**Kick-off memo: wafer handling robot for 300 mm wafers**

Builders of chip-making tools need a cleanroom robot for the tool's front end. It takes wafers from pods and puts them into stations, and it hangs in the tool's deck. It lifts, turns and reaches.

**Fits**
- Deck opening 292.1 mm; three M6 screws on a 313.7 mm circle. The robot goes in from above, connectors fitted.
- At most 670 mm below the deck's top face, and 140 mm above it when lowered.
- Our existing controller: round shell-18 power connector, D-sub 50 and D-sub 15. Vacuum and vent air come by 6 mm hose.
- The customer's vacuum blade: tang 58 x 3 mm, 28 mm held, four M2.5 screws. The wafer's centre lies 160 mm beyond the blade mount.

**Must do**
- Lift at least 300 mm: 25 slots at 10 mm pitch, plus differences between stations.
- Turn at least 300°.
- Bring the wafer's centre 620 mm from the turning axis, along a straight line.
- Turn with a wafer inside a circle of 300 mm radius.
- Carry 1 kg (blade and wafer) at the wafer's centre, drooping no more than 0.5 mm there at full reach.
- Repeat within ±0.1 mm.
- Make 200 transfers an hour.
- Stay at its height and keep the wafer if power fails.

**Surroundings**
- ISO 14644-1 Class 3 air. Outer faces are wiped with alcohol.

**Business**
- 300 robots a year.
- Works cost under 9,000 euros, without controller and blade.
- At most 40 kg, so that two people can lower it in.
- We are a precision machine shop with a clean assembly room. There is no money for moulds or dies, and we cannot grind long parts.

The designer's answer:

**Getting a body through a 292 mm hole**

Everything below the deck has to pass a circle of 146.05 mm radius. A round housing would fill it best, but the connectors and hose fittings stand up to 15.5 mm off the front and must pass too. I take a 250 mm square body with rounded corners. Its flat front leaves the fittings room: their outer rims come to 144.3 mm from the axis. The front corners, at R77, reach 144.9 mm. The rear cover laps over the front one and is 253 mm wide, so its corners are R82 and reach 143.9 mm.

A 338 mm flange carries the robot on the deck. Below it, two upright posts tie flange to base, with a size 20 guide rail on each inner face. An H-shaped carriage runs between them and lifts a mast through the flange. The height adds up directly: 350 mm stroke, carriage cheeks of 225 mm and 6 mm free at each end make posts of 587 mm. The body ends 603 mm below the flange's underside, inside the 670.

The frame is 6061 aluminium, because of the 40 kg. Each post holds about 0.9 litres of metal: 2.4 kg in aluminium, 7.1 kg in steel. Two steel posts would take the robot from 34.5 to nearly 44 kg.

We cannot grind long parts, so I don't ask for two perfectly parallel posts. The left one is dowelled and is the datum. The right one's M5 screws pass through 5.8 mm holes in base and flange, and are tightened with the carriage run to each end. Shoulders on the cheeks press against the guide blocks and square the carriage to the rails.

**Lifting, and staying up**

Carriage, mast, arm and payload come to about 16 kg, or 157 N. A toothed belt straight from the motor would be cheap, but on a 24-tooth pulley of 19.1 mm pitch radius this weight asks for 3.0 N m all the time, and a 400 W servo gives 1.27. A ball screw of 5 mm lead needs 157 x 0.005 / 2π = 0.12 N m. The motor then has 2π x 1.27 x 0.9 / 0.005 = 1,436 N of thrust, and 3,000 rpm gives 250 mm/s. The motor has a spring brake, which closes when power goes.

The screw stands 76 mm behind the mast's axis, since the axis itself is needed for cables and hose. A urethane ring round the screw meets each end of the ball nut, so a runaway's thrust passes neither carriage nor arm. The rings are 34 x 24 x 10 mm, at least 3.9 kN/mm stiff. I estimate that they give 3.2 mm at worst; the parked arm has 3.5 mm free below it. That is too close for an estimate: the rings' give must be measured before release, and the gap raised if need be.

The mast is a polished 304 tube, 100 mm across with a 2 mm wall, and slides through a floating UHMW-PE ring. A bellows above the deck would have to fold 350 mm of stroke into the 20 mm or so that the height limit leaves.

**A straight reach from one motor**

A linear slide would give the straight line at once. To bring the wafer from inside the turning circle out to 620 mm it needs about 470 mm of stroke, with a rail and a long slot open beside the wafer. Two folding links close off everything except round joints, and I choose them.

Motors at elbow and wrist would need cables across each joint. My smaller servo alone is 80 mm long, in an arm that has 140 mm for everything. Two more servos and reducers would also press on the 9,000 euros. So belts do the work. A fixed 52-tooth pulley on the mast turns the 26-tooth elbow at 2:1, and an 18-tooth pulley on the elbow post turns the 36-tooth wrist at 1:2. With equal links the hand then runs straight.

The links are 178 mm between axes. At 80° of shoulder travel the wrist is 2 x 178 x sin 80° = 351 mm out. The hand puts the wafer's centre 334 mm further, so the reach is 685 mm. The shoulder also goes 55° back. At about 39° back, the wrist's rear and the wafer's front edge both lie 261 mm from the axis, and that is the place to turn.

Belt width follows from a blocked hand. At the reach drive's rated 24 N m the upper belt pulls 24 / 0.0414 = 580 N, and at its 54 N m peak 1,305 N. The high-torque class carries about 65 N per mm here, and half as much again for a moment. The 9 mm width that I use for the lift would hold 878 N for a moment and fail. At 15 mm it holds 1,460. Each arm belt has an idler on a slide with a jack screw, which can be set from outside with the lids on.

**Turning without dragging lines about**

Rotation uses a hollow 50:1 strain-wave reducer. A 200 W servo gives 0.64 x 50 x 0.7 = 22 N m at 360°/s. The lines rise through the reducer and lie in one open turn inside the mast, 410 mm long between clamps, so 170° each way twists them by 415° per metre. A flat cable loop without links brings them from frame to carriage.

No wire goes to the hand. Vacuum passes each joint of the arm through a hollow shaft or post, sealed by O-rings squeezed 11%. The grip valve is normally open to vacuum and its coil vents the hand, so a wafer stays held without power while the hose still brings vacuum. A fan draws air in at the arm's narrow gaps and out through the base, which takes belt dust away from the wafer.

**Making 300 a year**

Castings would need tooling that we don't have. The links are tubs milled from plate with 3 mm lids. Round pieces are turned. The two U-shaped covers are 1.5 mm 5052, laser cut and rolled. The joint posts and the bridge that joins arm to shaft are 304. Servos, reducers, screw, guides, bearings, belts, valve and connectors are bought.

Assembly runs from the base up: left post dowelled, right one slack; carriage with screw and rotation drive; lift motor; mast with the reach drive inside; cable stay and flange. Then come upper arm and forearm, each with its belt, then the hand, and last the panel, the electronics and the covers.

**Check against the memo**

- Deck opening: met as drawn, 1.2 mm free at the front corners; the rolled covers must be checked for it. Mounting screws: met, three M6 holes on 313.7 mm.
- Height: met, 603 of 670 mm below and 127 of 140 mm above the deck.
- Controller: shell 18, D-sub 50 and D-sub 15 are drawn; pin layout and drive data must still be compared with the controller's. Hoses: met, push-in fittings for 6 mm. Blade: met; the blade seat is 58.2 mm wide and 28 mm long, with four M2.5 screws.
- Lift: met, 332 mm between the over-travel sensors, for 300.
- Rotation: met, 340° for 300°.
- Reach: met, 685 mm for 620.
- Turning circle: met, 261 mm radius with a wafer, inside the 300.
- Droop: **missed**. I estimate 0.76 mm at the wafer's centre with 1 kg, on a rigid blade, still to be tested. Most of it comes from the links and their joints; I kept them 36 and 32 mm high to stay low over the deck. A bare 128 g wafer adds about 0.10 mm. Before release the links and the bearing spacing in their joints must grow in height, into the 13 mm still free above the deck. Whether that takes the needed third off the droop has to be worked out; if not, the links must also grow wider and their bearings larger, and all of it adds mass.
- Repeatability: to be tested. Belt grooves without backlash and preloaded joint bearings serve it.
- 200 transfers an hour: to be tested. Four full reach strokes, two half turns and two 300 mm lifts take 6.4 s at full speed, out of 18 s.
- Power failure: **missed** if the lift belt is broken. With the belt whole, brake and valve are laid out for it; to be tested. The buyer must still be asked whether the tool's vacuum outlasts the power; if not, the vacuum line needs a check valve and a reservoir. The brake acts through the lift belt, so a broken belt would let the mast run down. That belt must be checked at every service. Before release the ball screw itself must also get a brake that holds the mast without the belt, and a sensor that closes it, even with power on, when the screw no longer follows the motor; room for both has still to be found. The model has neither these nor the changes for droop yet: its screw has no brake or sensor of its own, and its links are still 36 and 32 mm high, with the old bearing spacing.
- ISO Class 3: to be tested. Wiping: mostly anodised aluminium and stainless outside; to be tested.
- Mass: met as drawn, 34.5 of 40 kg; the changes for droop and brake must fit into the rest.
- Cost: not costed; parts and hours must be added up against the 9,000 euros before release. One motor for three arm joints, stock drives and the floating post serve it.

The end stops are worked out, except for the frame's screws, and untried. The top lift stop loads base and post ends hardest, so I want it tested first. Before that, the M5 screws at the post ends must be calculated for its 13.3 kN, which act 97 mm behind the posts' middle; if they don't hold, they must grow.

design.py (build123d, millimetres) builds the pieces and their assembly, and ends with product, the parts list, where each made piece names the folder of its shop programs. Its other words: bodies: what moves as one, the first standing still; joins: how the copies of a body hold; joints: a tree, each at 0 in the pose drawn; after: joints that move first; stops: copies that meet at the end of a range; couples: gears, screws, belts and cables; cables: drawn only; order: each copy with the way it comes from, and how far; show: about six seconds of the product at work; stands: false if it is held, hung or bolted down; mounted: what a wall, door or bench holds; along: threaded on before the wire is fixed; yearly: how many are made in a year; spec: the ratings, loads, sizes and flows of such a product; drives: what moves each axis; tools: tool points with their payload; unit: two parts of one bought reducer or screw; harnesses: wires and cables with their ends, holds and runs, cut to length. Part 1 of 6:

FILE: design.py
import math
from functools import cache

from build123d import *


# ---------------------------------------------------------------- sizes

# Body and covers
BODY_W = 250  # passes a deck opening of 292.1
BODY_R = 77  # front corners
REAR_R = 82  # the rear cover is wider by its lap; these corners pass the deck by 2.2
BODY_H = 603
BODY_FLAT = BODY_W / 2 - BODY_R
SHEET = 1.5
COVER_GAP = 0.5  # at base and flange
LAP = 8  # of each cover past the seam's screws
SEAM_Z = [17 + 113 * k for k in range(5)] + [540]
SEAM_HOLE_D = 4  # takes up the girth of the rolled sheets
SKIRT_X = 38
SKIRT_Z = 6
TIE_SLOT = (9, 2)  # width, height
TIE_SLOT_ANGLE = 47.5
TIE_SLOT_Z = (29, 69)

# Base, flange and collar
BASE_T = 12
FLANGE_D = 338
FLANGE_T = 12
FLANGE_BEVEL = (6, 5.5)  # run, rise
FLANGE_TOP = BODY_H + FLANGE_T
FLANGE_PILOT = 4  # height of the step that the covers close round
FLANGE_BORE = 104
CEILING = BODY_H - FLANGE_PILOT
MOUNT_PCD = 313.7  # three-hole deck pattern for flange-mounted wafer robots
MOUNT_ANGLES = (-30, 90, -150)
MOUNT_SINK = 6.5  # takes the head of an ISO 4762 M6, which the elbow passes over
LEVEL_ANGLES = (-36, 96, -144)
COLLAR_D = 137
COLLAR_TOP_D = 118
COLLAR_H = 4
COLLAR_CROWN_R = 20
COLLAR_RIM = 0.8  # the crown ends in a land, since a feather edge would tear
COLLAR_SEAT_D = 132
COLLAR_SEAT_H = 8
COLLAR_RELIEF = 0.3  # under the spigot, so that the collar bears on its lip alone
COLLAR_SPIGOT = COLLAR_SEAT_H - COLLAR_RELIEF
COLLAR_BORE = 102
COLLAR_PCD = 123
SEAL_D = 106
FOAM_BORE = 102.5
FOAM_D = 114
SEAL_H = 6
SEAL_PLAY = 0.2  # all round the mast, and under the collar

# Posts
POST_X = 105
POST_Y = -21
POST_SCREW_STEP = (6, 23)  # from the middle screw, in x and y
POST_IN = 92
POST_OUT = BODY_W / 2 - SHEET
POST_W = 62
POST_H = CEILING - BASE_T
POST_BEVEL = 5
POST_POCKET_Y = (-22, 14)  # from, to
POST_POCKET_DEPTH = 15
POST_RIB = 14  # behind each rail screw
FOOT_DOWEL_X = 117
HEAD_DOWEL_X = POST_X
DOWEL_STEP = 12
DOWEL_D = 5
DOWEL_L = 12
DOWEL_SEAT = 8
FLOAT_HOLE_D = 5.8  # ISO 273 coarse: the right post has no dowels, and is set to the carriage

# Stay
STAY_X = -85
STAY_SCREW_Y = -100
STAY_Y = -82
STAY_W = 50
STAY_T = 10

# Guides
RAIL_X = 93  # its seat
RAIL_Z = 305  # its middle
RAIL_L = 580
RAIL_W = 20  # size 20 profile rail
RAIL_H = 17.5
RAIL_PITCH = 60
RAIL_SCREWS = 10
RAIL_SINK = 8.5
GUIDE_H = 30  # from the rail's seat to the block's face
BLOCK_W = 44
BLOCK_L = 77.5
BLOCK_STEEL = 50.5  # length without the end caps
BLOCK_CLEAR = 4.6  # over the rail's seat
BLOCK_HOLES = (36, 32)  # along and across the rail
BLOCK_Z = (58, 202)
STROKE = 350

# An elbow on each block leads a long nipple out from behind the cheek: left to the rear, right to the front. They are greased with the carriage raised.
GREASE_PORT_Z = 24  # over the rail's seat
GREASE_THREAD = (6, 4.5, 0.75)  # diameter, length, pitch
GREASE_ELBOW = (9, 12.5)  # square, length
GREASE_OUTLET_Z = 8
GREASE_NIPPLE_L = 34
GREASE_BORE = 2

# Lift bumpers: a ring round the ball screw meets each end of the nut, so the screw's thrust passes neither carriage nor arm.
# Urethane of 60 Shore D (85 to 120 MPa) gives 3.9 kN/mm or more: the drive's 5.6 J and the weight take 2.2 mm at rated thrust, and 3.2 mm at peak thrust.
BUMPER_D = 34
BUMPER_BORE = 24
BUMPER_H = 10
OVERTRAVEL = 3.5  # free under the parked arm and elbow
STOP_TUBE_FLANGE = (48, 4)  # diameter, thickness
STOP_TUBE_PCD = 41

# Fan and earth point
FAN_AT = (76, 60)
FAN_W = 60
FAN_H = 15
FAN_HOLES = 50
EXHAUST_D = 7
EXHAUST_RINGS = ((30, 8), (49, 14))  # diameter, number of holes
EARTH_AT = (-66, -70)
BOND_AT = (-30, -108)  # for the panel's earth lead
DECK_EARTH_X = (-22, -38)  # for the earth leads from the socket and on to the mast
LUG_T = 0.8  # a lead's ring terminal, under its screw or nut

# Over-travel sensors on the right post, and their flag on the carriage
SENSOR_X = 97
SENSOR_W = 10
SENSOR_L = 27
SENSOR_T = 6
SENSOR_NOSE = 5
SENSOR_SCREWS = (-9, -17)  # from the sensing spot
SENSOR_SEAT = 4
SENSOR_GAP = 1.5
SENSOR_TRIP = 9  # they switch this far before the bumpers, the way in which the brake stops full speed
FLAG_T = 1.5
FLAG_W = 16
FLAG_FOOT_Y = -22
FLAG_SCREW_Y = (-27, -39)

# The flat cable loop that takes power, encoder lines and vacuum from the stay to the carriage; it has no links that could shed dust
LOOP_Y = -84
LOOP_W = 22
LOOP_T = 4
LOOP_R = 42
LOOP_L = 370  # free length between the clamps
LOOP_STEP = 8  # of hose and motor cables from the loop's middle
LOOP_FOOT_Z = 205
LOOP_END_Z = 150
MOTOR_CABLE = (0.2, 3.8)  # to the 200 W motors: mm2 of a core, diameter
LIFT_CABLE = (0.75, 5.2)
HOSE_D = 4
PAIR_D = 9  # over two power cables in one tie
ENCODER_CABLE_D = 3.5
BRAID_D = 8  # over the rotation motor's lines

# Loop clamps and carrier
CLAMP_L = 36
CLAMP_W = 14
CLAMP_T = 8
CLAMP_SCREW_Y = 14
CLAMP_SQUEEZE = 0.6
CARRIER_T = 2
CARRIER_FRONT = -103
CARRIER_TOP = 222  # of its flange
LIP_Z = 228  # the loop runs off over this bend
LIP_L = 14
LIP_ANGLE = 30
CARRIER_FLANGE = 32  # on the deck
CARRIER_RIB = 12  # above the deck, where the rotation buffer swells
CARRIER_SCREW_X = (12, 25)
CARRIER_X = STAY_X + STAY_T / 2 + 2 * LOOP_R + LOOP_T
BYPASS_Y = -81
BYPASS_Z = 121
BYPASS_W = 14
BYPASS_L = 32
BYPASS_TIE_Z = 94
SHELF_Z = 84
SHELF_L = 17
SHELF_W = 38
INLINE_X = -2
UNION_Y = -98
INLINE_POWER_Y = -71.5
INLINE_POWER_W = 7  # Micro-Fit 3.0 panel housing, 4 ways
INLINE_ENCODER_Y = -85
INLINE_ENCODER_W = 13  # Micro-Fit 3.0 panel housing, 8 ways
INLINE_T = 7
INLINE_BACK = 11
INLINE_NOSE = 6
INLINE_PLAY = 0.2

# Plug bracket on the stay, where the inlet's harness meets the loop's
LOOP_PLUG_AT = (-67, -74, 80)
LOOP_PLUG_W = 16  # Micro-Fit 3.0 panel housing, 10 ways
PLUG_BRACKET = (21, 24, 19)  # length of the shelf, width, height over the shelf
PLUG_BRACKET_SCREWS = (12, 14)  # spacing, height over the shelf

# Cable bar, tie points and hanger
BAR_T = 3
BAR_W = 11
BAR_Z = 54
BAR_END_Z = 66
BAR_CRANK_X = (22, 45)  # from, to
TIE_HOLE_W = 3
TIE_HOLE_L = 4.5
TIE_BRIDGE = 3
TIE_MOUNT_SIZE = (9, 14)  # along and across the line
TIE_MOUNT_H = 5.5
TIE_MOUNT_FLOOR = 1.2
TIE_PAD_W = 13
HANGER_ANGLE = 22.5
HANGER_T = 2
HANGER_W = 16
HANGER_L = 150
HANGER_KNEE = 96  # below the screws
HANGER_CRANK = 34.5  # toward the axis
HANGER_SCREW_STEP = 7
HANGER_HOSE_TIE = 66
HANGER_EARTH = 82
HANGER_SADDLE = 143

# The mast's lines run side by side, without a cover, in one open turn; the rotation winds it tighter or looser
COIL_D = 52
COIL_Z = (215, 335)  # from, to
COIL_L = 410  # free length between the clamps: 415 degrees a metre, where a line of 4 bears 450

# Saddle clamps at both ends of the length that twists in the mast
BUNDLE_D = 8  # squeezed
SADDLE_L = 24
SADDLE_W = 10
SADDLE_H = 11
SADDLE_SCREW_X = 8

# Servo motors, 60 mm frame
MOTOR_W = 60
MOTOR_DIAGONAL = 79
MOTOR_PILOT = 50
MOTOR_PILOT_H = 3
MOTOR_PCD = 70
MOTOR_FLANGE = 6.5
MOTOR_SHAFT_D = 14
MOTOR_SHAFT_L = 30
FLAT = 1  # depth of the flats for set screws
ENCODER_L = 24
MOTOR_SEAM = 0.6
LIFT_MOTOR_L = 136
ROTARY_MOTOR_L = 80
MOTOR_SOCKET_X = 10
MOTOR_SOCKET_H = 12
MOTOR_SOCKET_Z = (6, 20)  # from the motor's back

# Belts and pulleys, HTD 5M
BELT_PITCH = 5
BELT_W = 9  # of lift and rotation
BELT_BACK = 1.7  # thickness behind the teeth
PITCH_LINE = 0.57  # above the pulley's tips
GROOVE_FLARE = 6  # degrees
GROOVE_TIP_R = 0.45
TOOTH_W = 3  # the grooves have the teeth's own radius and depth, and so no backlash
TOOTH_H = 2.1
PULLEY_HUB_H = 8
PULLEY_FACE = 10
PULLEY_RIM = 1
SCREW_KEY = (3, 10, 1.8)  # DIN 6885 A: width and height, length, depth in the shaft
MOTOR_KEY = (5, 18, 3)  # DIN 6885 A
KEY_END = 1  # from the end of the shaft
KEY_PLAY = 0.2  # over its back
END_WASHER = (20, 3)  # screwed to the shaft's end under each lift pulley, which so cannot leave its key: diameter, thickness
END_TAP = (4, 11)  # M4, depth
LIFT_TEETH = 24
THETA_TEETH = 30
SHOULDER_TEETH = 52
ELBOW_TEETH = 26
POST_TEETH = 18
WRIST_TEETH = 36

# Ball screw
SCREW_Y = 76
SCREW_D = 20
LEAD = 5
SCREW_FOOT = 24  # the belt passes under the pulley and its end washer
SCREW_JOURNAL = 12
SCREW_SHOULDER = (16.5, 5)  # on the thrust bearings: diameter, length
SCREW_NECK = (15, 6)  # under the top bearing: diameter, length
SCREW_END = 10
SCREW_FLOAT = 1.2  # free over its end and the top bearing, for the length tolerances of screw, posts and bracket
NUT_D = 36  # DIN 69051 flange nut
NUT_L = 51
NUT_FLANGE_D = 58
NUT_FLANGE_T = 10
NUT_FLATS = 44
NUT_PCD = 47
NUT_ANGLE = 45  # turns a flat toward the rotation belt, which passes it by 6.7

# Lift belt, bracket and motor mount
LIFT_CENTRES = 65
BELT_SLACKEN = 3  # each motor slides in slots to tension its belt
BELT_TIGHTEN = 1
BRACKET_L = 56
BRACKET_W = 74
BRACKET_H = 34
BRACKET_CORNER = 11  # clears the rear cover
BRACKET_TUNNEL = (54, 28)  # width, height; the belt is lifted past the pulley's flange in it
BRACKET_BOSS_D = 54
BRACKET_BOSS_H = 50
BRACKET_BORE = 24
BRACKET_SCREWS = (28, 64)  # spacing in x and y
MOTOR_MOUNT_L = 64
MOTOR_MOUNT_W = 68
MOTOR_MOUNT_SCREWS = (36, 58)  # spacing in x and y
MOTOR_MOUNT_TUNNEL = (43, 26)  # width, height
THRUST_Z = 44
RETAINER_T = 5.5
RETAINER_RECESS = 1.5
RETAINER_GAP = 0.5  # stays open with the narrowest bearings
RETAINER_BORE = 23
RETAINER_PCD = 43
LOCKNUT_D = 22
LOCKNUT_H = 6
LOCKNUT_NOSE_D = 17

# Carriage
CHEEK_T = 10
CHEEK_W = 50
CHEEK_HOUSING = 1  # depth of the deck in each cheek
CHEEK_HOUSING_PLAY = 0.3  # over the deck
CHEEK_X = RAIL_X - GUIDE_H
CHEEK_CLEAR = 6  # to base and flange at the ends of the stroke
CHEEK_LEAD_IN = 1
CHEEK_SHOULDER = (50, 4, 3)  # beside each block: length, height, length of its lead-in
CHEEK_Z = BASE_T + CHEEK_CLEAR
CHEEK_H = POST_H - STROKE - 2 * CHEEK_CLEAR
DECK_Z = 88
DECK_T = 18
DECK_FRONT = -60
DECK_BORE = 56
DECK_SEAT = 12
DECK_MOTOR_SEAT = 6
DECK_SCREW_STEP = 18
DECK_HALF = CHEEK_X - CHEEK_T + CHEEK_HOUSING
DECK_LEFT = -31
DECK_LEFT_SLANT = (24, 41)  # clears the lift motor: from, to
DECK_EAR = 100
DECK_BACK = 107  # behind the ball nut
DECK_WAIST = 14
DECK_SLANT = 15  # degrees

# Rotation drive and its stop
THETA_CENTRES = 95
THETA_MOTOR_ANGLE = 45
THETA_RATIO = 50
THETA_RANGE = 170  # degrees each way
THETA_CASE_D = 90  # size 20 hollow strain-wave unit
THETA_CASE_H = 25
THETA_CASE_PCD = 84
THETA_OUT_D = 70
THETA_H = 46
THETA_OUT_PCD = 62
THETA_SHAFT_D = 30
THETA_BORE = 21
THETA_Z = DECK_Z + DECK_SEAT
THETA_PULLEY_Z = 66

# At 360 degrees a second with 1 kg, the stop gets 7 J with the arm folded and 18 J at full reach. With the rated torque behind them, a buffer of 126 to 178 N/mm
# takes these in 15 and 21.5 mm at most, at 93 and 132 N m. The pin stands between reducer and mast: 60 N m of that pass the one, and 87 the other.
STOP_PIN_R = 42.5
STOP_PIN_D = 8
STOP_PIN_DEPTH = 15
STOP_W = 150
STOP_T = 13
STOP_H = 35
STOP_FLOOR = 20.5  # leaves the buffers room to swell
STOP_PAD = (30, 2, 6)  # keeps the dog level: length, height, run of its ramps
STOP_UNDERCUT = 7  # beyond the deck, for the grease gun
STOP_ROOT_R = 2.5
STOP_ROD_D = 6
STOP_ROD_Z = 29
DOG = (20, 12, 12.4)  # along its rod, across it, height
DOG_NOSE = (4, 11.5)  # width, length; the pin stays on it for 28 mm of the dog's way
DOG_ROOT_R = 2.5
DOG_BORE = 6.1
BUFFER = (12, 6.2, 56)  # diameter, bore, length
STOP_SINK = 6
STOP_SCREW_X = (-47, -12, 0, 12, 47)

# Mast
MAST_D = 100
MAST_WALL = 2
MAST_Z = 150
MAST_TOP = FLANGE_TOP + COLLAR_H + OVERTRAVEL - 1
MAST_CAP_T = 5
MAST_CAP_SPIGOT = 2
MAST_SCREW_Z = 161
MAST_SCREWS = 5
MAST_SCREW_START = 9  # degrees
MAST_DOWEL = (8, 14)  # in the foot; a slot in the tube takes the torque from it: diameter, length
MAST_DOWEL_Z = 159
MAST_DOWEL_PLAY = 0.03
MAST_L = MAST_TOP - MAST_CAP_T + MAST_CAP_SPIGOT - MAST_Z
MAST_SEAT_D = 96.5
MAST_SEATS = (20, 3)  # depth of the bores at foot and top
WELD_BEVEL = 0.8  # on tube and cap
FOOT_Z = THETA_Z + THETA_H
FOOT_RECESS = 3
FOOT_FLOOR = 8
FOOT_H = 24
FOOT_POCKET_D = 72

# Mast head
HEAD_Z = 554
HEAD_D = 79
HEAD_PCD = 71
HEAD_NECK_D = 60
HEAD_CAVITY = (51, 36)  # diameter, depth
SHOULDER_PCD = 51
SWIVEL_Z = 603
SWIVEL_SEAL_STEP = 7
SWIVEL_PLAY = 0.4  # on the diameter, so that only the O-rings rub
SWIVEL_COVE = (10, 1.2)  # radius, depth; the shaft's port lies in it, so that no O-ring passes an edge
SWIVEL_PORT_D = 2.5
GLAND_DEPTH = 1.2  # for O-rings of section 1.5
GLAND_W = 2
ROTARY_GLAND = 1.33  # 11 % squeeze; these rings lie unstretched in the housing and run on polished stainless in PFPE grease

# The fan draws air in at the arm's narrow joint gaps, and down through elbow hub, mast head and mast, so belt dust stays inside
VENT_D = 4.5
HEAD_VENT_Z = 43
HUB_VENT_ANGLES = (60, 120, 240, 300)
NECK_GAP = 0.25

# A sprung contact at shoulder, elbow and wrist drains static from the hand to the earthed mast; the seats on the way are left bare of anodising
CONTACT = (5, 11)  # thread, length
CONTACT_TIP = (2.5, 3)  # diameter, length as pressed in by 1
HEAD_CONTACT_Z = 66
ELBOW_CONTACT_Z = 21
WRIST_CONTACT_Z = 16

# Reach drive and its stop
REACH_RATIO = 100
REACH_RANGE = (-55, 80)  # degrees
REACH_STUD = (14, 6.5)  # head of the stop: diameter, height
REACH_STUD_SHANK = (8, 4.8)  # diameter, length
REACH_STUD_R = 41
REACH_STUD_ANGLE = 180
REACH_SLOT_W = 15  # a urethane disc fills each end, and takes the rotor's 1.1 J in 2.7 mm
REACH_SLOT_DEPTH = 6
REACH_OVERRUN = 2  # degrees
REACH_FLANGE_T = 10
REACH_BODY_D = 63  # size 17 strain-wave unit
REACH_OUT_D = 48
REACH_OUT_H = 24
REACH_OUT_PCD = 39
REACH_OUT_DOWEL_DEPTH = 8  # dowels of h8 slip into holes of H7, so no press loads the unit's bearing
WAVE_D = 30
WAVE_HUB = (24, 18.5)  # diameter, reach below the case's seat
WAVE_SCREW_Z = -15
WAVE_ANGLE = 112.5  # of its set screw, and of the hole for the hexagon key
MOTOR_PLATE_T = 12

# Inner shaft, shoulder pulley and cable sleeve
SHAFT_D = 30
SHAFT_FLANGE_T = 6
SHAFT_PCD = 21
SHAFT_SEAT_D = 30.01  # k5 in the shoulder bearing
SHAFT_BORE = 4
SHAFT_PILOT = (20, 2)  # diameter, height
SHAFT_GLAND_D = 9
SHAFT_DOWEL_D = 4
SHAFT_DOWEL_DEPTH = 6
SHAFT_DOWEL_PCD = 22.5
SHAFT_DOWEL_SLOT = (4.6, 4.03)  # radial, in the shaft's flange and in the bridge, so that the dowels enter wherever their holes have strayed: length, width
SHAFT_SLOT_DEPTH = 4.5  # blind, so that the flange shuts the reducer's dowels in
SHOULDER_SEAT_Z = 13  # over the upper arm's underside
SHOULDER_T = 11
SHOULDER_RIM = (72, 14.5)  # the toothed rim stands up into a groove of the bridge: bore, height
SHOULDER_RELIEF = (76, 1)  # under the teeth, for the shank of their cutter: diameter, height
SHOULDER_RECESS = 2
SHOULDER_BORE = 38
SHOULDER_SINK = 6
SLEEVE_D = THETA_BORE - 1
SLEEVE_BORE = 17
SLEEVE_FLANGE = (34, 2)  # diameter, thickness
SLEEVE_PCD = 27

# Arm
LINK = 178  # between the joints of each link
ARM_ANGLE = 40
SHOULDER_R = 55.5
JOINT_R = 38
LID_T = 3
LID_BEVEL = 1.2  # the screws' countersinks notch it
ARM_Z = FLANGE_TOP + COLLAR_H + OVERTRAVEL
ARM_H = 36
FORE_Z = ARM_Z + 43.5
FORE_H = 32
HAND_Z = FORE_Z + 37
NECK_D = 56
GAP = 0.5
ELBOW_CAP_D = 68
ELBOW_UNDER_H = COLLAR_H
ELBOW_CAP_H = 4.5
WRIST_UNDER_H = 6
WRIST_CAP_H = 6
ELBOW_CAP_EDGE = 4
WRIST_CAP_EDGE = 5
ELBOW_UNDER_BEVEL = 1
WRIST_UNDER_BEVEL = 0.5
LID_SCREW_EDGE = 3
ARM_LID_X = (71, 150)
SHOULDER_LID_ANGLES = (118, 180, -118)
ELBOW_LID_ANGLES = (88, 0, -88)
FORE_LID_X = (16, 44, 134, LINK)
LID_RECESS = 1.5  # over the bridge and over the forearm's hose
LID_HOSE_RECESS = (44, 32)  # length, width
LID_NOSE_RECESS = (48, 20)  # over the bridge's nose and its hose: length, width
LID_SPIGOT = 1
LID_NOTCH = (25, 12)  # lets the elbow cap lift out with its barb: length, width
ARM_FLOOR = 5  # under the elbow post
FORE_FLOOR = 4  # under the wrist post
WELL_D = 41  # round each post's flange
WELL_CHANNEL = (33, 22)  # for its barb: length, width
HOSE_GROOVE = (70, 6, 7)  # leads the hose under belt and idler: from, aside, width
HOSE_DAB_X = 128  # of the adhesive behind the idler
SHOULDER_ROOM_R = 44.5
JOINT_ROOM_R = 32.5  # the belt, 3.8 thick, goes down the 4.5 between this wall and the hub's neck
ARM_PAD = 8.5  # floor of the belt room
FORE_PAD = 6.5

# Arm belts, of the high-torque class, which carries about 65 N a mm of width on 26 teeth and 53 on 18, and half as much again for a moment.
# Against a blocked hand the reach drive pulls the upper one with 580 N, and 1305 at its peak; the rotation's peak pulls the forearm's with 500 N.
ARM_BELT_W = 15
FORE_BELT_W = 12
ARM_BELT_Z = 12.5
FORE_BELT_Z = 11.5
ELBOW_FACE = ARM_BELT_W + 2 * GAP
FORE_FACE = FORE_BELT_W + 2 * GAP

# Shoulder bridge
BRIDGE_TAIL_W = 24
BRIDGE_TAIL_ANGLE = 149
BRIDGE_SCREW_ANGLE = 14
BRIDGE_Z = 24.5
BRIDGE_T = 9.5
BRIDGE_W = 38
BRIDGE_R = 53
BRIDGE_SEAT = 1.5
BRIDGE_PCD = 97
BRIDGE_PORT_Z = 6.5
BRIDGE_NOSE = (33, 14)  # holds the hose clear over the pulley's rim: length, width
BRIDGE_GROOVE = (70, 91, 4)  # for that rim and the belt: inner and outer diameter, depth
BRIDGE_PILOT_D = 30.1  # leaves the centring to the dowels
BRIDGE_JACK_ANGLES = (120, 240)  # two M3 screws here lift it off the shaft

# Elbow and wrist
JOINT_D = 17
JOINT_FLANGE_D = 40
JOINT_FLANGE_T = 6
JOINT_PCD = 30
JOINT_SHOULDER_D = 20
JOINT_SPACER_D = 20.5
JOINT_PILOT = (12, 4)  # diameter, height
HUB_BORE = 30
HUB_SHOULDER_D = 26
HUB_BEARING_W = 7
HUB_PCD = 46
HUB_PILOT = (34, 2)  # diameter, height
PRELOAD_D = 26
PRELOAD_NOSE_D = 21
PRELOAD_H = 5
PRELOAD_RELIEF = (15.6, 1.5)  # diameter, width
SPANNER_PIN = (2.5, 3)  # diameter, depth
POST_PULLEY_BORE = 12
POST_PULLEY_HUB_D = 22
POST_PULLEY_HUB_H = FORE_BELT_Z - GAP - PRELOAD_H
POST_PULLEY_H = POST_PULLEY_HUB_H + FORE_FACE
KEY = (4, 14)  # DIN 6885 A: width and height, length
KEYWAY = (2.5, 1.8)  # depth in the post, in the pulley
POST_BORE = 3
POST_PLUG_D = 5
POST_PLUG_L = 5
POST_PLUG_Z = 1.5
POST_PLUG_BITE = 0.07  # of its ribs into the wall
SPIGOT_D = 7.5  # rotary vacuum joint
SPIGOT_LEAD_IN = (0.4, 1)  # off the radius, length
SPIGOT_SEAL = 2  # height in the cap's boss
SPIGOT_TIP = 4  # height in the cap's boss
CAP_PORT = 5.2  # height in the cap's boss
CAP_CHAMBER = 7  # depth
CAP_FLAT = 16
ELBOW_BOSS_H = 9
ELBOW_NOSE = (14, 1.5)  # the end of that boss lies in a recess of the post pulley: diameter, height
WRIST_BOSS_H = 9.5
CAP_PCD = (50, 60)  # elbow, wrist

# Belt tensioners: a slide in a shallow seat in the floor of each link, pushed by a jack screw in the far wall and locked from below, with the lids on
IDLER_X = 114
ARM_IDLER_Y = 9.1  # for a belt of 575
FORE_IDLER_Y = -8.7  # for a belt of 510
IDLER_D = 42  # larger than the small pulley of either belt
IDLER_RIM_D = 44.5
IDLER_RIM = 1
IDLER_PLAY = 0.4
IDLER_BORE = 23
TENSIONER_T = 4
TENSIONER_W = 32
TENSIONER_Y = (-7, 22)  # from, to
TENSIONER_BOSS_D = 13
TENSIONER_CORNER = 3.5
TENSIONER_TRAVEL = 3
TENSIONER_DROP = 5.5
TENSIONER_SCREW_X = 11
TENSIONER_SCREW_L = 8  # the lock screws end flush with the slide
TENSIONER_SINK_W = 8.5  # for their heads
JACK_Z = 2.3  # over the seat

# Hand; the blade is the user's and is not fitted
HAND_L = 174
HAND_W = 82
HAND_H = 15
HAND_PLATE = 5
HAND_FLARE = 46
HAND_STEP = 68
HAND_ROOT = 7.5  # thickness under the wrist plate's skirt
HAND_SET = 4  # of the hub screws in their slots: one tooth of the wrist hub
HAND_WASHER_SLOT = (9.5, 5.3)  # width, depth
HOOD_END = 146
HOOD_WINDOW = (-14, 25)  # from, to
HOOD_WINDOW_H = 5.5
HOOD_BEVEL = 0.8
HOOD_WALL = 3
HOOD_TOP = 2
HOOD_PLAY = 0.2
HOOD_CORNER = 4  # inside
HOOD_SCREW_EDGE = 9
RIB_BAY = (100, 36)  # between the ribs under the cover: from, width
RIB_RELIEF = 7  # lets the cutter clear the corner for the cover's skirt
TONGUE_W = 12
TONGUE_CORNER = 3
HOSE_SLOT_W = 8
JAW_L = 20
JAW_GAP = 58.2  # for a blade's tang, 58 wide and 3 thick
JAW_W = (HAND_W - JAW_GAP) / 2
JAW_ROOT_R = 3  # where a rib runs into the jaw
JAW_H = 3
JAW_HOLE = 3.5
JAW_HOLE_Z = 4.5
JAW_HOLE_DEPTH = 8
BLADE_SCREWS = [(154, 16.5), (154, -16.5), (162, 4), (162, -4)]
RISER_X = 124
RISER_W = 9
RISER_PORT_Z = 10
BLADE_PORT_X = 152
BLADE_PORT_D = 2
BLADE_GLAND = (5.9, 0.8)  # diameter, depth; it grips its O-ring while no blade is on
STRIP = (37, 9, 1)  # length, width, thickness
STRIP_CORNER = 3
STRIP_BOND = 0.1
CHANNEL = (3, 2.5)  # width, depth
WAFER_X = 334

# Test plug on the wrist cap
PLUG_X = 14
PLUG_D = 19
PLUG_H = 6
PLUG_FOOT = (16, 1.5)  # diameter, height
PLUG_CROWN_D = 10
PLUG_BEVEL = 1
PLUG_THREAD = 10
PLUG_PITCH = 0.5
PLUG_L = 4
PLUG_RELIEF_D = 9
PLUG_GLAND_D = 13.5
TEST_PORT_THREAD_L = 4.5
TEST_PORT_DEPTH = 5.3
BLEED_X = 11.7
BLEED_D = 1.2

# Connector panel: x across, y up from the floor, z outward from its face
WINDOW_W = 94
WINDOW_TOP = 355
PANEL_W = 112
PANEL_TOP = 364
PANEL_T = 3
PANEL_OPENING = (81, 200)  # width, height
PANEL_SCREW_X = 51.5
PANEL_SCREW_TOP = 324
PANEL_SCREW_STEP = 89
PANEL_HEAD_SCREW_Y = 359
PANEL_FIXING_Y = ((42, 60), (180, 345))  # on the manifold, on the brackets; the cover hides these screws
PANEL_FIXING_SINK = 1.8
PANEL_BRACKET_T = 12
PANEL_BRACKET_Y = -102  # of its screw in the stay
PANEL_BRACKET_EDGE = 5
PANEL_BRACKET_W = 14
SWITCH_X = 22
SWITCH_Y = 320
SWITCH_CUTOUT = 36
BEZEL_W = 40
SWITCH_W = 30

# Board plate and board
PLATE_W = 90
PLATE_Y = (71, 288)  # from, to
PLATE_SCREW_X = 41
PLATE_SCREW_Y = (75.5, 284)
PILOT_HOLE_X = 35
PILOT_HOLE_Y = (67, 290.5)
PRY_NOTCH_Y = 116
PRY_NOTCH_SIZE = (93, 10)  # over both notches, height
SPACER_X = 35
SPACER_Y = (84, 163, 273)
BOARD_Y = 178.5
BOARD_SIZE = (79, 198)  # width, height
BOARD_CORNER = 3
BOARD_T = 1.6
SPACER_L = 6.5
CELL_AT = (29.5, 228)
CELL_PEG = (6, -23.2)  # from the holder's middle
CELL_PEG_D = 2.6
BUTTON_Y = 268.5
BUTTON_SIZE = (12, 11)  # width, height

# Connectors
DSUB_50 = (178, 61.1, 52.8, 11.1)  # IEC 60807-3 shell D: height, screw spacing, shell length and width
DSUB_15 = (158, 33.3, 24.7, 7.9)  # IEC 60807-3 shell A
DSUB_50_ROWS = (17, 16, 17)
DSUB_15_ROWS = (8, 7)
DSUB_PITCH = (2.77, 2.84)  # of contacts, of rows
JACK_THREAD = 2.84  # 4-40 UNC
JACK_PITCH = 0.635
POWER_AT = (-18.5, 43)
POWER_FLANGE = 33.3  # circular shell size 18
POWER_HOLES = 27
POWER_BARREL = 28.5
POWER_L = 16
POWER_REAR_D = 27.3  # MIL-DTL-26482, largest rear barrel
POWER_CUTOUT = 28.2  # for mounting from the front; the plugs of its harness pass through

# Vacuum manifold
FITTING_X = 27.5
FITTING_Y = (54, 31)
G18_D = 9.73  # G1/8
G18_PITCH = 0.907
G18_DEPTH = 8
FITTING_THREAD_L = 5.5
FITTING_BOSS_D = 14  # reaches through the panel; the fitting's sealing ring seats on it
G18_DRILL = (8.8, 10)  # diameter, depth
FILTER_X = 71
FILTER_Y = (67, 31)
FILTER_OPENING = 24
FILTER_CAP_D = 21
FILTER_CAP_H = 6
MANIFOLD_X = (19, 86)  # from, to
MANIFOLD_TOP = 82
MANIFOLD_SHOULDER = 73.5
MANIFOLD_STEP_X = 57
MANIFOLD_BACK = -46
MANIFOLD_SCREW_Y = (70, 32)
MANIFOLD_FOOT_X = 48
MANIFOLD_FOOT_Z = (-12, -38)
FILTER_GLAND = (19.5, 1.2)  # diameter, depth
FILTER_RELIEF = (14.6, 2)  # diameter, width
FILTER_THREAD_L = 7.5
FILTER_KEY = 6
FILTER_SEAT = -15
FILTER_FLOOR = -34
FILTER_Z = -35  # open end of the element
FILTER_NEST_D = 10.4  # centres that end on its O-ring
FILTER_SOCKET = (12.5, 9.9, 3)  # in the cap, grips the closed end: outside, bore, depth
FILTER_THREAD = 16
FILTER_TAP_DEPTH = 9
FILTER_SIZE = (10, 12)  # diameter, length
INLET_Z = -28
OUTLET_Z = -40.5
GALLERY_D = 4.2
GALLERY_OVERRUN = 1.5  # past the port that it feeds
CROSS_BORE_D = 3
VALVE_PORT_STEP = 7
VALVE_Y = FITTING_Y[0] - VALVE_PORT_STEP
VALVE_OUT_X = 67
VALVE_SCREW_X = 5.5
VALVE_SCREW_STEP = 14
VALVE_T = 12
TEE_X = 44
BARB_L = 7
BARB_TAP = (3, 4)  # M3, depth

# Finger guard
GUARD_T = 2
GUARD_SIZE = (40, 42)  # width, height
GUARD_TAB_W = 26
GUARD_FOLD_Y = 352
GUARD_DEPTH = 6
GUARD_ANGLE = 35
GUARD_SCREW_STEP = 7

# Ball bearings: bore, outside, width
BEARING_7201 = (12, 32, 10)  # bears 14.6 kN along the screw; a bumper gives 13.3 at most
BEARING_6900 = (10, 22, 6)
BEARING_6806 = (30, 42, 7)
BEARING_71903 = (17, 30, 7)
BEARING_6000 = (10, 26, 8)

# Metric screws: pitch, clearance hole, cap head, hexagon socket, counterbore
PITCH = {2: 0.4, 2.5: 0.45, 3: 0.5, 4: 0.7, 5: 0.8, 6: 1, 8: 1.25}
CLEARANCE = {2: 2.4, 2.5: 2.9, 3: 3.4, 4: 4.5, 5: 5.5, 6: 6.6}
CAP_HEAD = {2.5: 4.5, 3: 5.5, 4: 7, 5: 8.5, 6: 10}
SOCKET = {2: 1.5, 2.5: 2, 3: 2.5, 4: 3, 5: 4, 6: 5}
COUNTERBORE = {3: 6, 4: 8, 5: 10, 6: 11}
SINK = {3: 3.5, 4: 4.5, 5: 5.5}  # depth of the counterbore
WASHER = {4: (4.3, 9, 0.8)}  # bore, outside, thickness
THICK_WASHER = {4: (4.3, 12, 1.6)}  # DIN 7349
LOCK_WASHER = {3: (3.2, 6, 0.4), 4: (4.3, 8, 0.5)}  # DIN 6798 A

# Fits and corners
LEAD_IN = 0.5
OUTER_CHAMFER = 0.3  # on the cut edges that a hand meets; on sheet the brushing makes it
POCKET_R = 6.5  # inside corners, for a cutter of 12
SLIP = 0.05  # off the diameter of a pilot
PRESS = 0.02  # off a hole that grips a pin
BEARING_PRESS = 0.01  # off a bore that grips a bearing

# ---------------------------------------------------------------- features

UP, DOWN, LEFT, RIGHT, FRONT, BACK = (0, 0, 1), (0, 0, -1), (-1, 0, 0), (1, 0, 0), (0, -1, 0), (0, 1, 0)
STANDING, HANGING = (Align.CENTER, Align.CENTER, Align.MIN), (Align.CENTER, Align.CENTER, Align.MAX)
CUT, BOTH = Mode.SUBTRACT, (-1, 1)


def polar(r, angle):
    return r * math.cos(math.radians(angle)), r * math.sin(math.radians(angle))


def on_circle(pcd, angles, centre=(0, 0)):
    return [(centre[0] + x, centre[1] + y) for x, y in (polar(pcd / 2, a) for a in angles)]


def bolt_circle(pcd, count, start=0, centre=(0, 0)):
    return on_circle(pcd, [start + 360 * k / count for k in range(count)], centre)


def corners(w, h, centre=(0, 0)):
    return [(centre[0] + i * w / 2, centre[1] + j * h / 2) for i in BOTH for j in BOTH]


def facing(way, *points):
    """Places on a face that looks along way."""
    return [Location(Plane(point, z_dir=way)) for point in points]


def level(z, points, way=UP):
    return facing(way, *[(x, y, z) for x, y in points])


def radial(r, z, angles):
    return [Location(Plane((*polar(r, a), z), z_dir=(*polar(1, a), 0))) for a in angles]


def placed(frame, places):
    return [frame * place for place in places]


def sunk(places, depth):
    return [place * Pos(0, 0, -depth) for place in places]


def disc(d, z0, z1, at=(0, 0), mode=Mode.ADD):
    with Locations((*at, z0)):
        Cylinder(d / 2, z1 - z0, align=STANDING, mode=mode)


def block(x, y, z, mode=Mode.ADD):
    with Locations((min(x), min(y), min(z))):
        Box(abs(x[1] - x[0]), abs(y[1] - y[0]), abs(z[1] - z[0]), align=Align.MIN, mode=mode)


def prism(sketch, z0, z1, mode=Mode.ADD):
    extrude(Pos(0, 0, z0) * sketch, amount=z1 - z0, dir=UP, mode=mode)


def profile(*points):
    """Half section of a turned piece, as (radius, z)."""
    with BuildSketch(Plane.XZ) as section:
        Polygon(*points, align=None)
    return section.sketch


def rim(part, d, z):
    return [e for e in part.edges().filter_by(GeomType.CIRCLE) if abs(e.radius - d / 2) < 0.01 and abs(e.arc_center.Z - z) < 0.01]


def drill(places, d, depth):
    with Locations(*places):
        Cylinder(d / 2, depth, align=HANGING, mode=CUT)


def tap(places, m, depth):
    """A blind thread, drilled two pitches deeper."""
    drill(places, m - PITCH[m], depth + 2 * PITCH[m])
    drill(places, m, depth)


def counterbore(places, m, through, depth):
    drill(places, CLEARANCE[m], through)
    drill(places, COUNTERBORE[m], depth)


def countersink(places, m, through):
    drill(places, CLEARANCE[m], through)
    with Locations(*places):
        Cone(m / 2, 1.12 * m, 0.62 * m, align=HANGING, mode=CUT)


def lead_in(places, d, size=LEAD_IN):
    with Locations(*places):
        Cone(d / 2, d / 2 + size, size, align=HANGING, mode=CUT)


def belt_slots(points, width, outward):
    """Slots that let a motor slide toward the driven pulley, and a little away from it."""
    with BuildSketch() as slots:
        with Locations(*points), Locations(polar((BELT_TIGHTEN - BELT_SLACKEN) / 2, outward)):
            SlotCenterToCenter(BELT_SLACKEN + BELT_TIGHTEN, width, rotation=outward)
    return slots.sketch


def dowel_slots(points):
    """Slots that point away from the axis; their flanks take the torque."""
    with BuildSketch() as slots:
        with Locations(*[Location((x, y), math.degrees(math.atan2(y, x))) for x, y in points]):
            SlotOverall(*SHAFT_DOWEL_SLOT)
    return slots.sketch


def hexagon(flats):
    with BuildSketch() as section:
        RegularPolygon(flats / 2, 6, major_radius=False)
    return section.sketch


def rounded(w, h, r, at=(0, 0)):
    with BuildSketch() as section:
        with Locations(at):
            RectangleRounded(w, h, r)
    return section.sketch


def channel(x0, x1, width):
    """A slot along x, between the centres of its round ends."""
    with BuildSketch() as slot:
        with Locations(((x0 + x1) / 2, 0)):
            SlotCenterToCenter(x1 - x0, width)
    return slot.sketch


def folded(t, *points):
    """Section of a sheet along its middle line; the bends' inside radius is one thickness."""
    with BuildSketch() as section:
        with BuildLine():
            FilletPolyline(*points, radius=1.5 * t)
        trace(line_width=t)
    return section.sketch


def tie_bridge(x, y):
    """Two slots for a cable tie round a line that runs along y."""
    with BuildSketch() as slots:
        with Locations((x, y)), GridLocations(TIE_BRIDGE + TIE_HOLE_W, 0, 2, 1):
            SlotOverall(TIE_HOLE_L, TIE_HOLE_W, rotation=90)
    return slots.sketch


def tip_r(teeth):
    return teeth * BELT_PITCH / (2 * math.pi) - PITCH_LINE

@cache
def pulley_section(teeth):
    """Round-bottomed grooves with flared flanks, between teeth with rounded tips."""
    foot = Vector(polar(TOOTH_W / 2, 90 + GROOVE_FLARE))
    mouth = foot + polar(TOOTH_H, GROOVE_FLARE)
    with BuildSketch() as gap:
        with BuildLine():
            Polyline(foot, mouth, (mouth.X, -mouth.Y), (foot.X, -foot.Y))
            ThreePointArc(foot, (-TOOTH_W / 2, 0), (foot.X, -foot.Y))
        make_face()
    with BuildSketch() as section:
        Circle(tip_r(teeth))
        with PolarLocations(tip_r(teeth) - TOOTH_H + TOOTH_W / 2, teeth):
            add(gap.sketch, mode=CUT)
        fillet(section.vertices().sort_by_distance((0, 0, 0))[-2 * teeth:], GROOVE_TIP_R)
    return section.sketch


def key_seat(d, key):
    """The floor of a keyway on the +x side of a shaft that ends at z = 0."""
    return Location(Plane((d / 2 - key[2], 0, KEY_END + key[0] / 2), x_dir=UP, z_dir=RIGHT))


def key_outline(key):
    return channel(0, key[1] - key[0], key[0])


def key_back(d, key):
    return d / 2 - key[2] + key[0]


def wrap(*wheels):
    """The face inside a line drawn anticlockwise round wheels (x, y, r); a wheel with negative r presses on it from outside."""
    spans = []
    for (x0, y0, r0), (x1, y1, r1) in zip(wheels, wheels[1:] + wheels[:1]):
        normal = math.degrees(math.atan2(y1 - y0, x1 - x0) - math.acos((r0 - r1) / math.hypot(x1 - x0, y1 - y0)))
        spans.append((Vector(x0, y0) + polar(r0, normal), Vector(x1, y1) + polar(r1, normal)))
    with BuildSketch() as inside:
        with BuildLine():
            for (start, end), (onward, _) in zip(spans, spans[1:] + spans[:1]):
                Line(start, end)
                TangentArc(end, onward, tangent=end - start)
        make_face()
    return inside.sketch


def body_outline(rear, inset, reach):
    """Plan of the front or rear cover, inset from its outside and reaching so far past the middle. The rear one laps over the front one."""
    with BuildSketch() as plan:
        RectangleRounded(BODY_W + 2 * (SHEET * rear - inset), BODY_W - 2 * inset, (REAR_R if rear else BODY_R) - inset)
        with Locations((0, (BODY_W - reach) * (1 if rear else -1))):
            Rectangle(2 * BODY_W, 2 * BODY_W, mode=Mode.INTERSECT)
    return plan.sketch


def core_outline():
    """What the two covers close round; it widens gently behind their lap."""
    front, rear = body_outline(False, SHEET, LAP + GAP), body_outline(True, SHEET, -3 * LAP)
    with BuildSketch() as plan:
        add([front, rear])
        Polygon((-POST_OUT, LAP + GAP), (POST_OUT, LAP + GAP), (BODY_W / 2, 3 * LAP), (-BODY_W / 2, 3 * LAP), align=None)
    return plan.sketch


def d_shape(length, width):
    lean = width * math.tan(math.radians(10))
    with BuildSketch() as shell:
        Polygon((length / 2, width / 2), (-length / 2, width / 2), (lean - length / 2, -width / 2), (length / 2 - lean, -width / 2), align=None)
        fillet(shell.vertices(), 2.4)
    return shell.sketch


# ---------------------------------------------------------------- hole patterns

POST_HOLES = corners(2 * POST_SCREW_STEP[0], 2 * POST_SCREW_STEP[1]) + [(0, 0)]
LEFT_POST_HOLES, RIGHT_POST_HOLES = ([(side * POST_X + x, POST_Y + y) for x, y in POST_HOLES] for side in BOTH)
FRAME_HOLES = LEFT_POST_HOLES + RIGHT_POST_HOLES
BASE_DOWELS, FLANGE_DOWELS = ([(-x, POST_Y + side * DOWEL_STEP) for side in BOTH] for x in (FOOT_DOWEL_X, HEAD_DOWEL_X))
STAY_HOLES = [(STAY_X, STAY_SCREW_Y), (STAY_X, 2 * STAY_Y - STAY_SCREW_Y)]
STOP_TUBE_HOLES = on_circle(STOP_TUBE_PCD, (-15, 90, 195))
EARTH_HOLES = [EARTH_AT, BOND_AT]
CLAMP_HOLES = [(0, side * CLAMP_SCREW_Y) for side in BOTH]
SADDLE_HOLES = [(side * SADDLE_SCREW_X, 0) for side in BOTH]
GREASE_PORT, GREASE_OUTLET = facing(RIGHT, (BLOCK_L / 2, 0, GREASE_PORT_Z)), facing(RIGHT, (GREASE_ELBOW[0] / 2, 0, GREASE_OUTLET_Z))
RAIL_HOLES = [RAIL_PITCH * (k - (RAIL_SCREWS - 1) / 2) for k in range(RAIL_SCREWS)]
POST_POCKETS = [(sum(POST_POCKET_Y) / 2, RAIL_Z - BASE_T + z + RAIL_PITCH / 2) for z in RAIL_HOLES[:-1]]
COLLAR_HOLES = bolt_circle(COLLAR_PCD, 4, 45)
MOTOR_HOLES = bolt_circle(MOTOR_PCD, 4, 45)
FAN_SCREW_HOLES, EXHAUST_HOLES = corners(FAN_HOLES, FAN_HOLES, FAN_AT), [hole for ring in EXHAUST_RINGS for hole in bolt_circle(*ring, 0, FAN_AT)]
BRACKET_HOLES, MOTOR_MOUNT_HOLES = corners(*BRACKET_SCREWS), corners(*MOTOR_MOUNT_SCREWS)
BASE_HOLES, BASE_SLOTS = FRAME_HOLES + STAY_HOLES + [(x, SCREW_Y + y) for x, y in BRACKET_HOLES], [(x - LIFT_CENTRES, SCREW_Y + y) for x, y in MOTOR_MOUNT_HOLES]
SHAFT_CENTRE = facing(DOWN, (0, 0, 0))
RETAINER_HOLES = bolt_circle(RETAINER_PCD, 4, 45)
NUT_HOLES = on_circle(NUT_PCD, (-45, 0, 45, 135, 180, 225))
THETA_MOTOR_AT = polar(THETA_CENTRES, THETA_MOTOR_ANGLE)
THETA_CASE_HOLES = bolt_circle(THETA_CASE_PCD, 12, 15)
THETA_OUT_HOLES = bolt_circle(THETA_OUT_PCD, 16)
DECK_SIDE_HOLES = [hole for side in BOTH for hole in facing((side, 0, 0), *[(side * DECK_HALF, POST_Y + DECK_SCREW_STEP * k, DECK_SEAT / 2) for k in (-1, 0, 1)])]
STOP_Y = DECK_FRONT + STOP_T / 2
STOP_HOLES = [(x, 0) for x in STOP_SCREW_X]
MAST_ANGLES = [MAST_SCREW_START + 360 * k / MAST_SCREWS for k in range(MAST_SCREWS)]
MAST_DOWEL_SEAT = facing(FRONT, (0, -MAST_D / 2, MAST_DOWEL_Z - FOOT_Z))
SLEEVE_HOLES = bolt_circle(SLEEVE_PCD, 2)
MAST_CAP_HOLES = bolt_circle(HEAD_PCD, 6, 30)
REACH_CASE_HOLES = bolt_circle(HEAD_PCD, 4)
REACH_OUT_HOLES = bolt_circle(REACH_OUT_PCD, 6)
HANGER_HOLES = [(side * HANGER_SCREW_STEP / 2, 0) for side in BOTH]
HANGER_STUD = [(0, -HANGER_EARTH)]
SHAFT_HOLES = bolt_circle(SHAFT_PCD, 6, 30)
SHAFT_DOWELS, REACH_OUT_DOWELS = bolt_circle(SHAFT_DOWEL_PCD, 3, 60), bolt_circle(REACH_OUT_PCD, 2, 30)
BRIDGE_JACK_HOLES = on_circle(SHAFT_DOWEL_PCD, BRIDGE_JACK_ANGLES)
SHOULDER_HOLES = bolt_circle(SHOULDER_PCD, 6)
SHOULDER_VENT_ANGLES = range(30, 360, 60)
SHOULDER_VENTS, HUB_VENTS = on_circle(SHOULDER_PCD, SHOULDER_VENT_ANGLES), on_circle(HUB_PCD, HUB_VENT_ANGLES)
BRIDGE_HOLES = on_circle(BRIDGE_PCD, [side * (angle + BRIDGE_SCREW_ANGLE * k) for side in BOTH for angle, steps in ((90, (-1, 0, 1)), (BRIDGE_TAIL_ANGLE, (-0.5, 0.5))) for k in steps])
REACH_STUD_AT = polar(REACH_STUD_R, REACH_STUD_ANGLE)
JOINT_HOLES = bolt_circle(JOINT_PCD, 4, 45)
TENSIONER_HOLES = [(side * TENSIONER_SCREW_X, 0) for side in BOTH]
SPANNER_HOLES = level(PRELOAD_H, bolt_circle((PRELOAD_D + JOINT_D) / 2, 4, 45))
HUB_HOLES = bolt_circle(HUB_PCD, 6, 30)
ELBOW_CAP_HOLES, WRIST_CAP_HOLES = (bolt_circle(pcd, 3, 60) for pcd in CAP_PCD)
ARM_LID_HOLES = (on_circle(2 * (SHOULDER_R - LID_SCREW_EDGE), SHOULDER_LID_ANGLES) + on_circle(2 * (JOINT_R - LID_SCREW_EDGE), ELBOW_LID_ANGLES, (LINK, 0))
                 + [(x, side * (SHOULDER_R - LID_SCREW_EDGE - (SHOULDER_R - JOINT_R) * x / LINK)) for x in ARM_LID_X for side in BOTH])
FORE_LID_HOLES = [(x, side * (JOINT_R - LID_SCREW_EDGE)) for x in FORE_LID_X for side in BOTH] + [(LINK + JOINT_R - LID_SCREW_EDGE, 0)]
HOOD_HOLES = corners(HOOD_END - HAND_STEP - 2 * HOOD_SCREW_EDGE, HAND_W - 2 * HOOD_SCREW_EDGE, ((HAND_STEP + HOOD_END) / 2, 0))
PANEL_HOLES = ([(x, PANEL_HEAD_SCREW_Y) for x in (-PLATE_SCREW_X, 0, PLATE_SCREW_X)]
               + [(side * PANEL_SCREW_X, PANEL_SCREW_TOP - PANEL_SCREW_STEP * k) for side, count in ((-1, 4), (1, 3)) for k in range(count)])
MANIFOLD_FRONT_HOLES = [(PANEL_SCREW_X, y) for y in MANIFOLD_SCREW_Y]
MANIFOLD_FIXINGS, BRACKET_FIXINGS = ([(side * PANEL_SCREW_X, y) for y in heights] for side, heights in zip((1, -1), PANEL_FIXING_Y))
PLATE_HOLES = [(side * PLATE_SCREW_X, y) for side in BOTH for y in PLATE_SCREW_Y]
SPACER_HOLES = [(side * SPACER_X, y) for side in BOTH for y in SPACER_Y]
JACK_HOLES = [(side * spacing / 2, y) for y, spacing, _, _ in (DSUB_50, DSUB_15) for side in BOTH]
PILOT_HOLES, POWER_SCREW_HOLES = [(side * PILOT_HOLE_X, y) for side in BOTH for y in PILOT_HOLE_Y], corners(POWER_HOLES, POWER_HOLES, POWER_AT)
PANEL_STUD = POWER_SCREW_HOLES[1]
SWITCH_OPENINGS = [(side * SWITCH_X, SWITCH_Y) for side in BOTH]
SWITCH_CORNERS = [corner for at in SWITCH_OPENINGS for corner in corners(SWITCH_CUTOUT - 1, SWITCH_CUTOUT - 1, at)]
POWER_PINS = [(0, 0)] + bolt_circle(9, 6) + bolt_circle(18, 12)
FITTING_HOLES = [(FITTING_X, y) for y in FITTING_Y]
FILTER_HOLES = [(FILTER_X, y) for y in FILTER_Y]
VALVE_PORTS = [(FILTER_X, VALVE_Y + VALVE_PORT_STEP), (VALVE_OUT_X, VALVE_Y), (FILTER_X, VALVE_Y - VALVE_PORT_STEP)]
VALVE_HOLES = [(FILTER_X + VALVE_SCREW_X * side, VALVE_Y + VALVE_SCREW_STEP * side) for side in BOTH]
GUARD_HOLES = [(SWITCH_X + side * GUARD_SCREW_STEP, PANEL_HEAD_SCREW_Y) for side in BOTH]
CARRIER_HOLES = facing(FRONT, *[(CARRIER_X + x, DECK_FRONT, DECK_Z + DECK_T / 2) for x in CARRIER_SCREW_X])
PLUG_BRACKET_HOLES = facing(RIGHT, *[(0, side * PLUG_BRACKET_SCREWS[0] / 2, PLUG_BRACKET_SCREWS[1]) for side in BOTH])
DECK_EARTH_HOLES = facing(FRONT, *[(x, DECK_FRONT, DECK_Z + DECK_T / 2) for x in DECK_EARTH_X])
BAR_HOLES = [(side * (CHEEK_X - CHEEK_T / 2), BAR_END_Z) for side in BOTH]
FLAG_HOLES = facing(LEFT, *[(CHEEK_X - CHEEK_T, y, BLOCK_Z[1]) for y in FLAG_SCREW_Y])
SENSOR_HOLES = [(0, y) for y in SENSOR_SCREWS]
MANIFOLD_FEET = facing(FRONT, *[(MANIFOLD_FOOT_X, BASE_T, z) for z in MANIFOLD_FOOT_Z])
INLET_MOUTHS = facing(LEFT, *[(MANIFOLD_X[0], y, INLET_Z) for y in FILTER_Y])
SUPPLY_MOUTH, VENT_MOUTH = facing(LEFT, (MANIFOLD_X[0], FITTING_Y[0], INLET_Z)), facing(FRONT, (FILTER_X, BASE_T, OUTLET_Z))
CLEAN_MOUTH, COMMON_MOUTH = (facing(LEFT, (MANIFOLD_X[0], y, OUTLET_Z)) for y in (FILTER_Y[0], VALVE_Y))
ARM_MOUTH, SWITCH_MOUTH = INLET_MOUTHS[:1], facing(BACK, (TEE_X, MANIFOLD_SHOULDER, OUTLET_Z))
PLUGGED_MOUTHS = INLET_MOUTHS[1:] + SUPPLY_MOUTH + CLEAN_MOUTH + COMMON_MOUTH + VENT_MOUTH


def skirt_holes(side, half):
    return facing((0, side, 0), *[(i * SKIRT_X, side * half, SKIRT_Z) for i in BOTH])


def seam_holes(half):
    return [place for side in BOTH for place in facing((side, 0, 0), *[(side * half, 0, z) for z in SEAM_Z])]


def tensioner_holes(idler_y):
    return [(IDLER_X + x, idler_y) for x, _ in TENSIONER_HOLES]


def jack_hole(root_r, belt_z, idler_y):
    side, flank = math.copysign(1, idler_y), root_r - (root_r - JOINT_R) * IDLER_X / LINK
    return facing((0, side, 0), (IDLER_X, side * (flank + GAP), belt_z - TENSIONER_DROP + JACK_Z))


# ---------------------------------------------------------------- frames of the modules

PANEL = Location((0, SHEET - BODY_W / 2, 0), (90, 0, 0))
GUIDES = [Location(Plane((side * RAIL_X, POST_Y, 0), x_dir=UP, z_dir=(-side, 0, 0))) for side in BOTH]
CHEEKS = [Location(Plane((side * CHEEK_X, POST_Y, CHEEK_Z), x_dir=UP, z_dir=(-side, 0, 0))) for side in BOTH]
GREASE_ELBOWS = [Location(Plane((side * (RAIL_X - GREASE_PORT_Z), POST_Y, z + way * BLOCK_L / 2), x_dir=(0, -side, 0), z_dir=(0, 0, way))) for side in BOTH for z, way in zip(BLOCK_Z, (1, -1))]
GREASE_NIPPLES = [elbow * GREASE_OUTLET[0] for elbow in GREASE_ELBOWS]
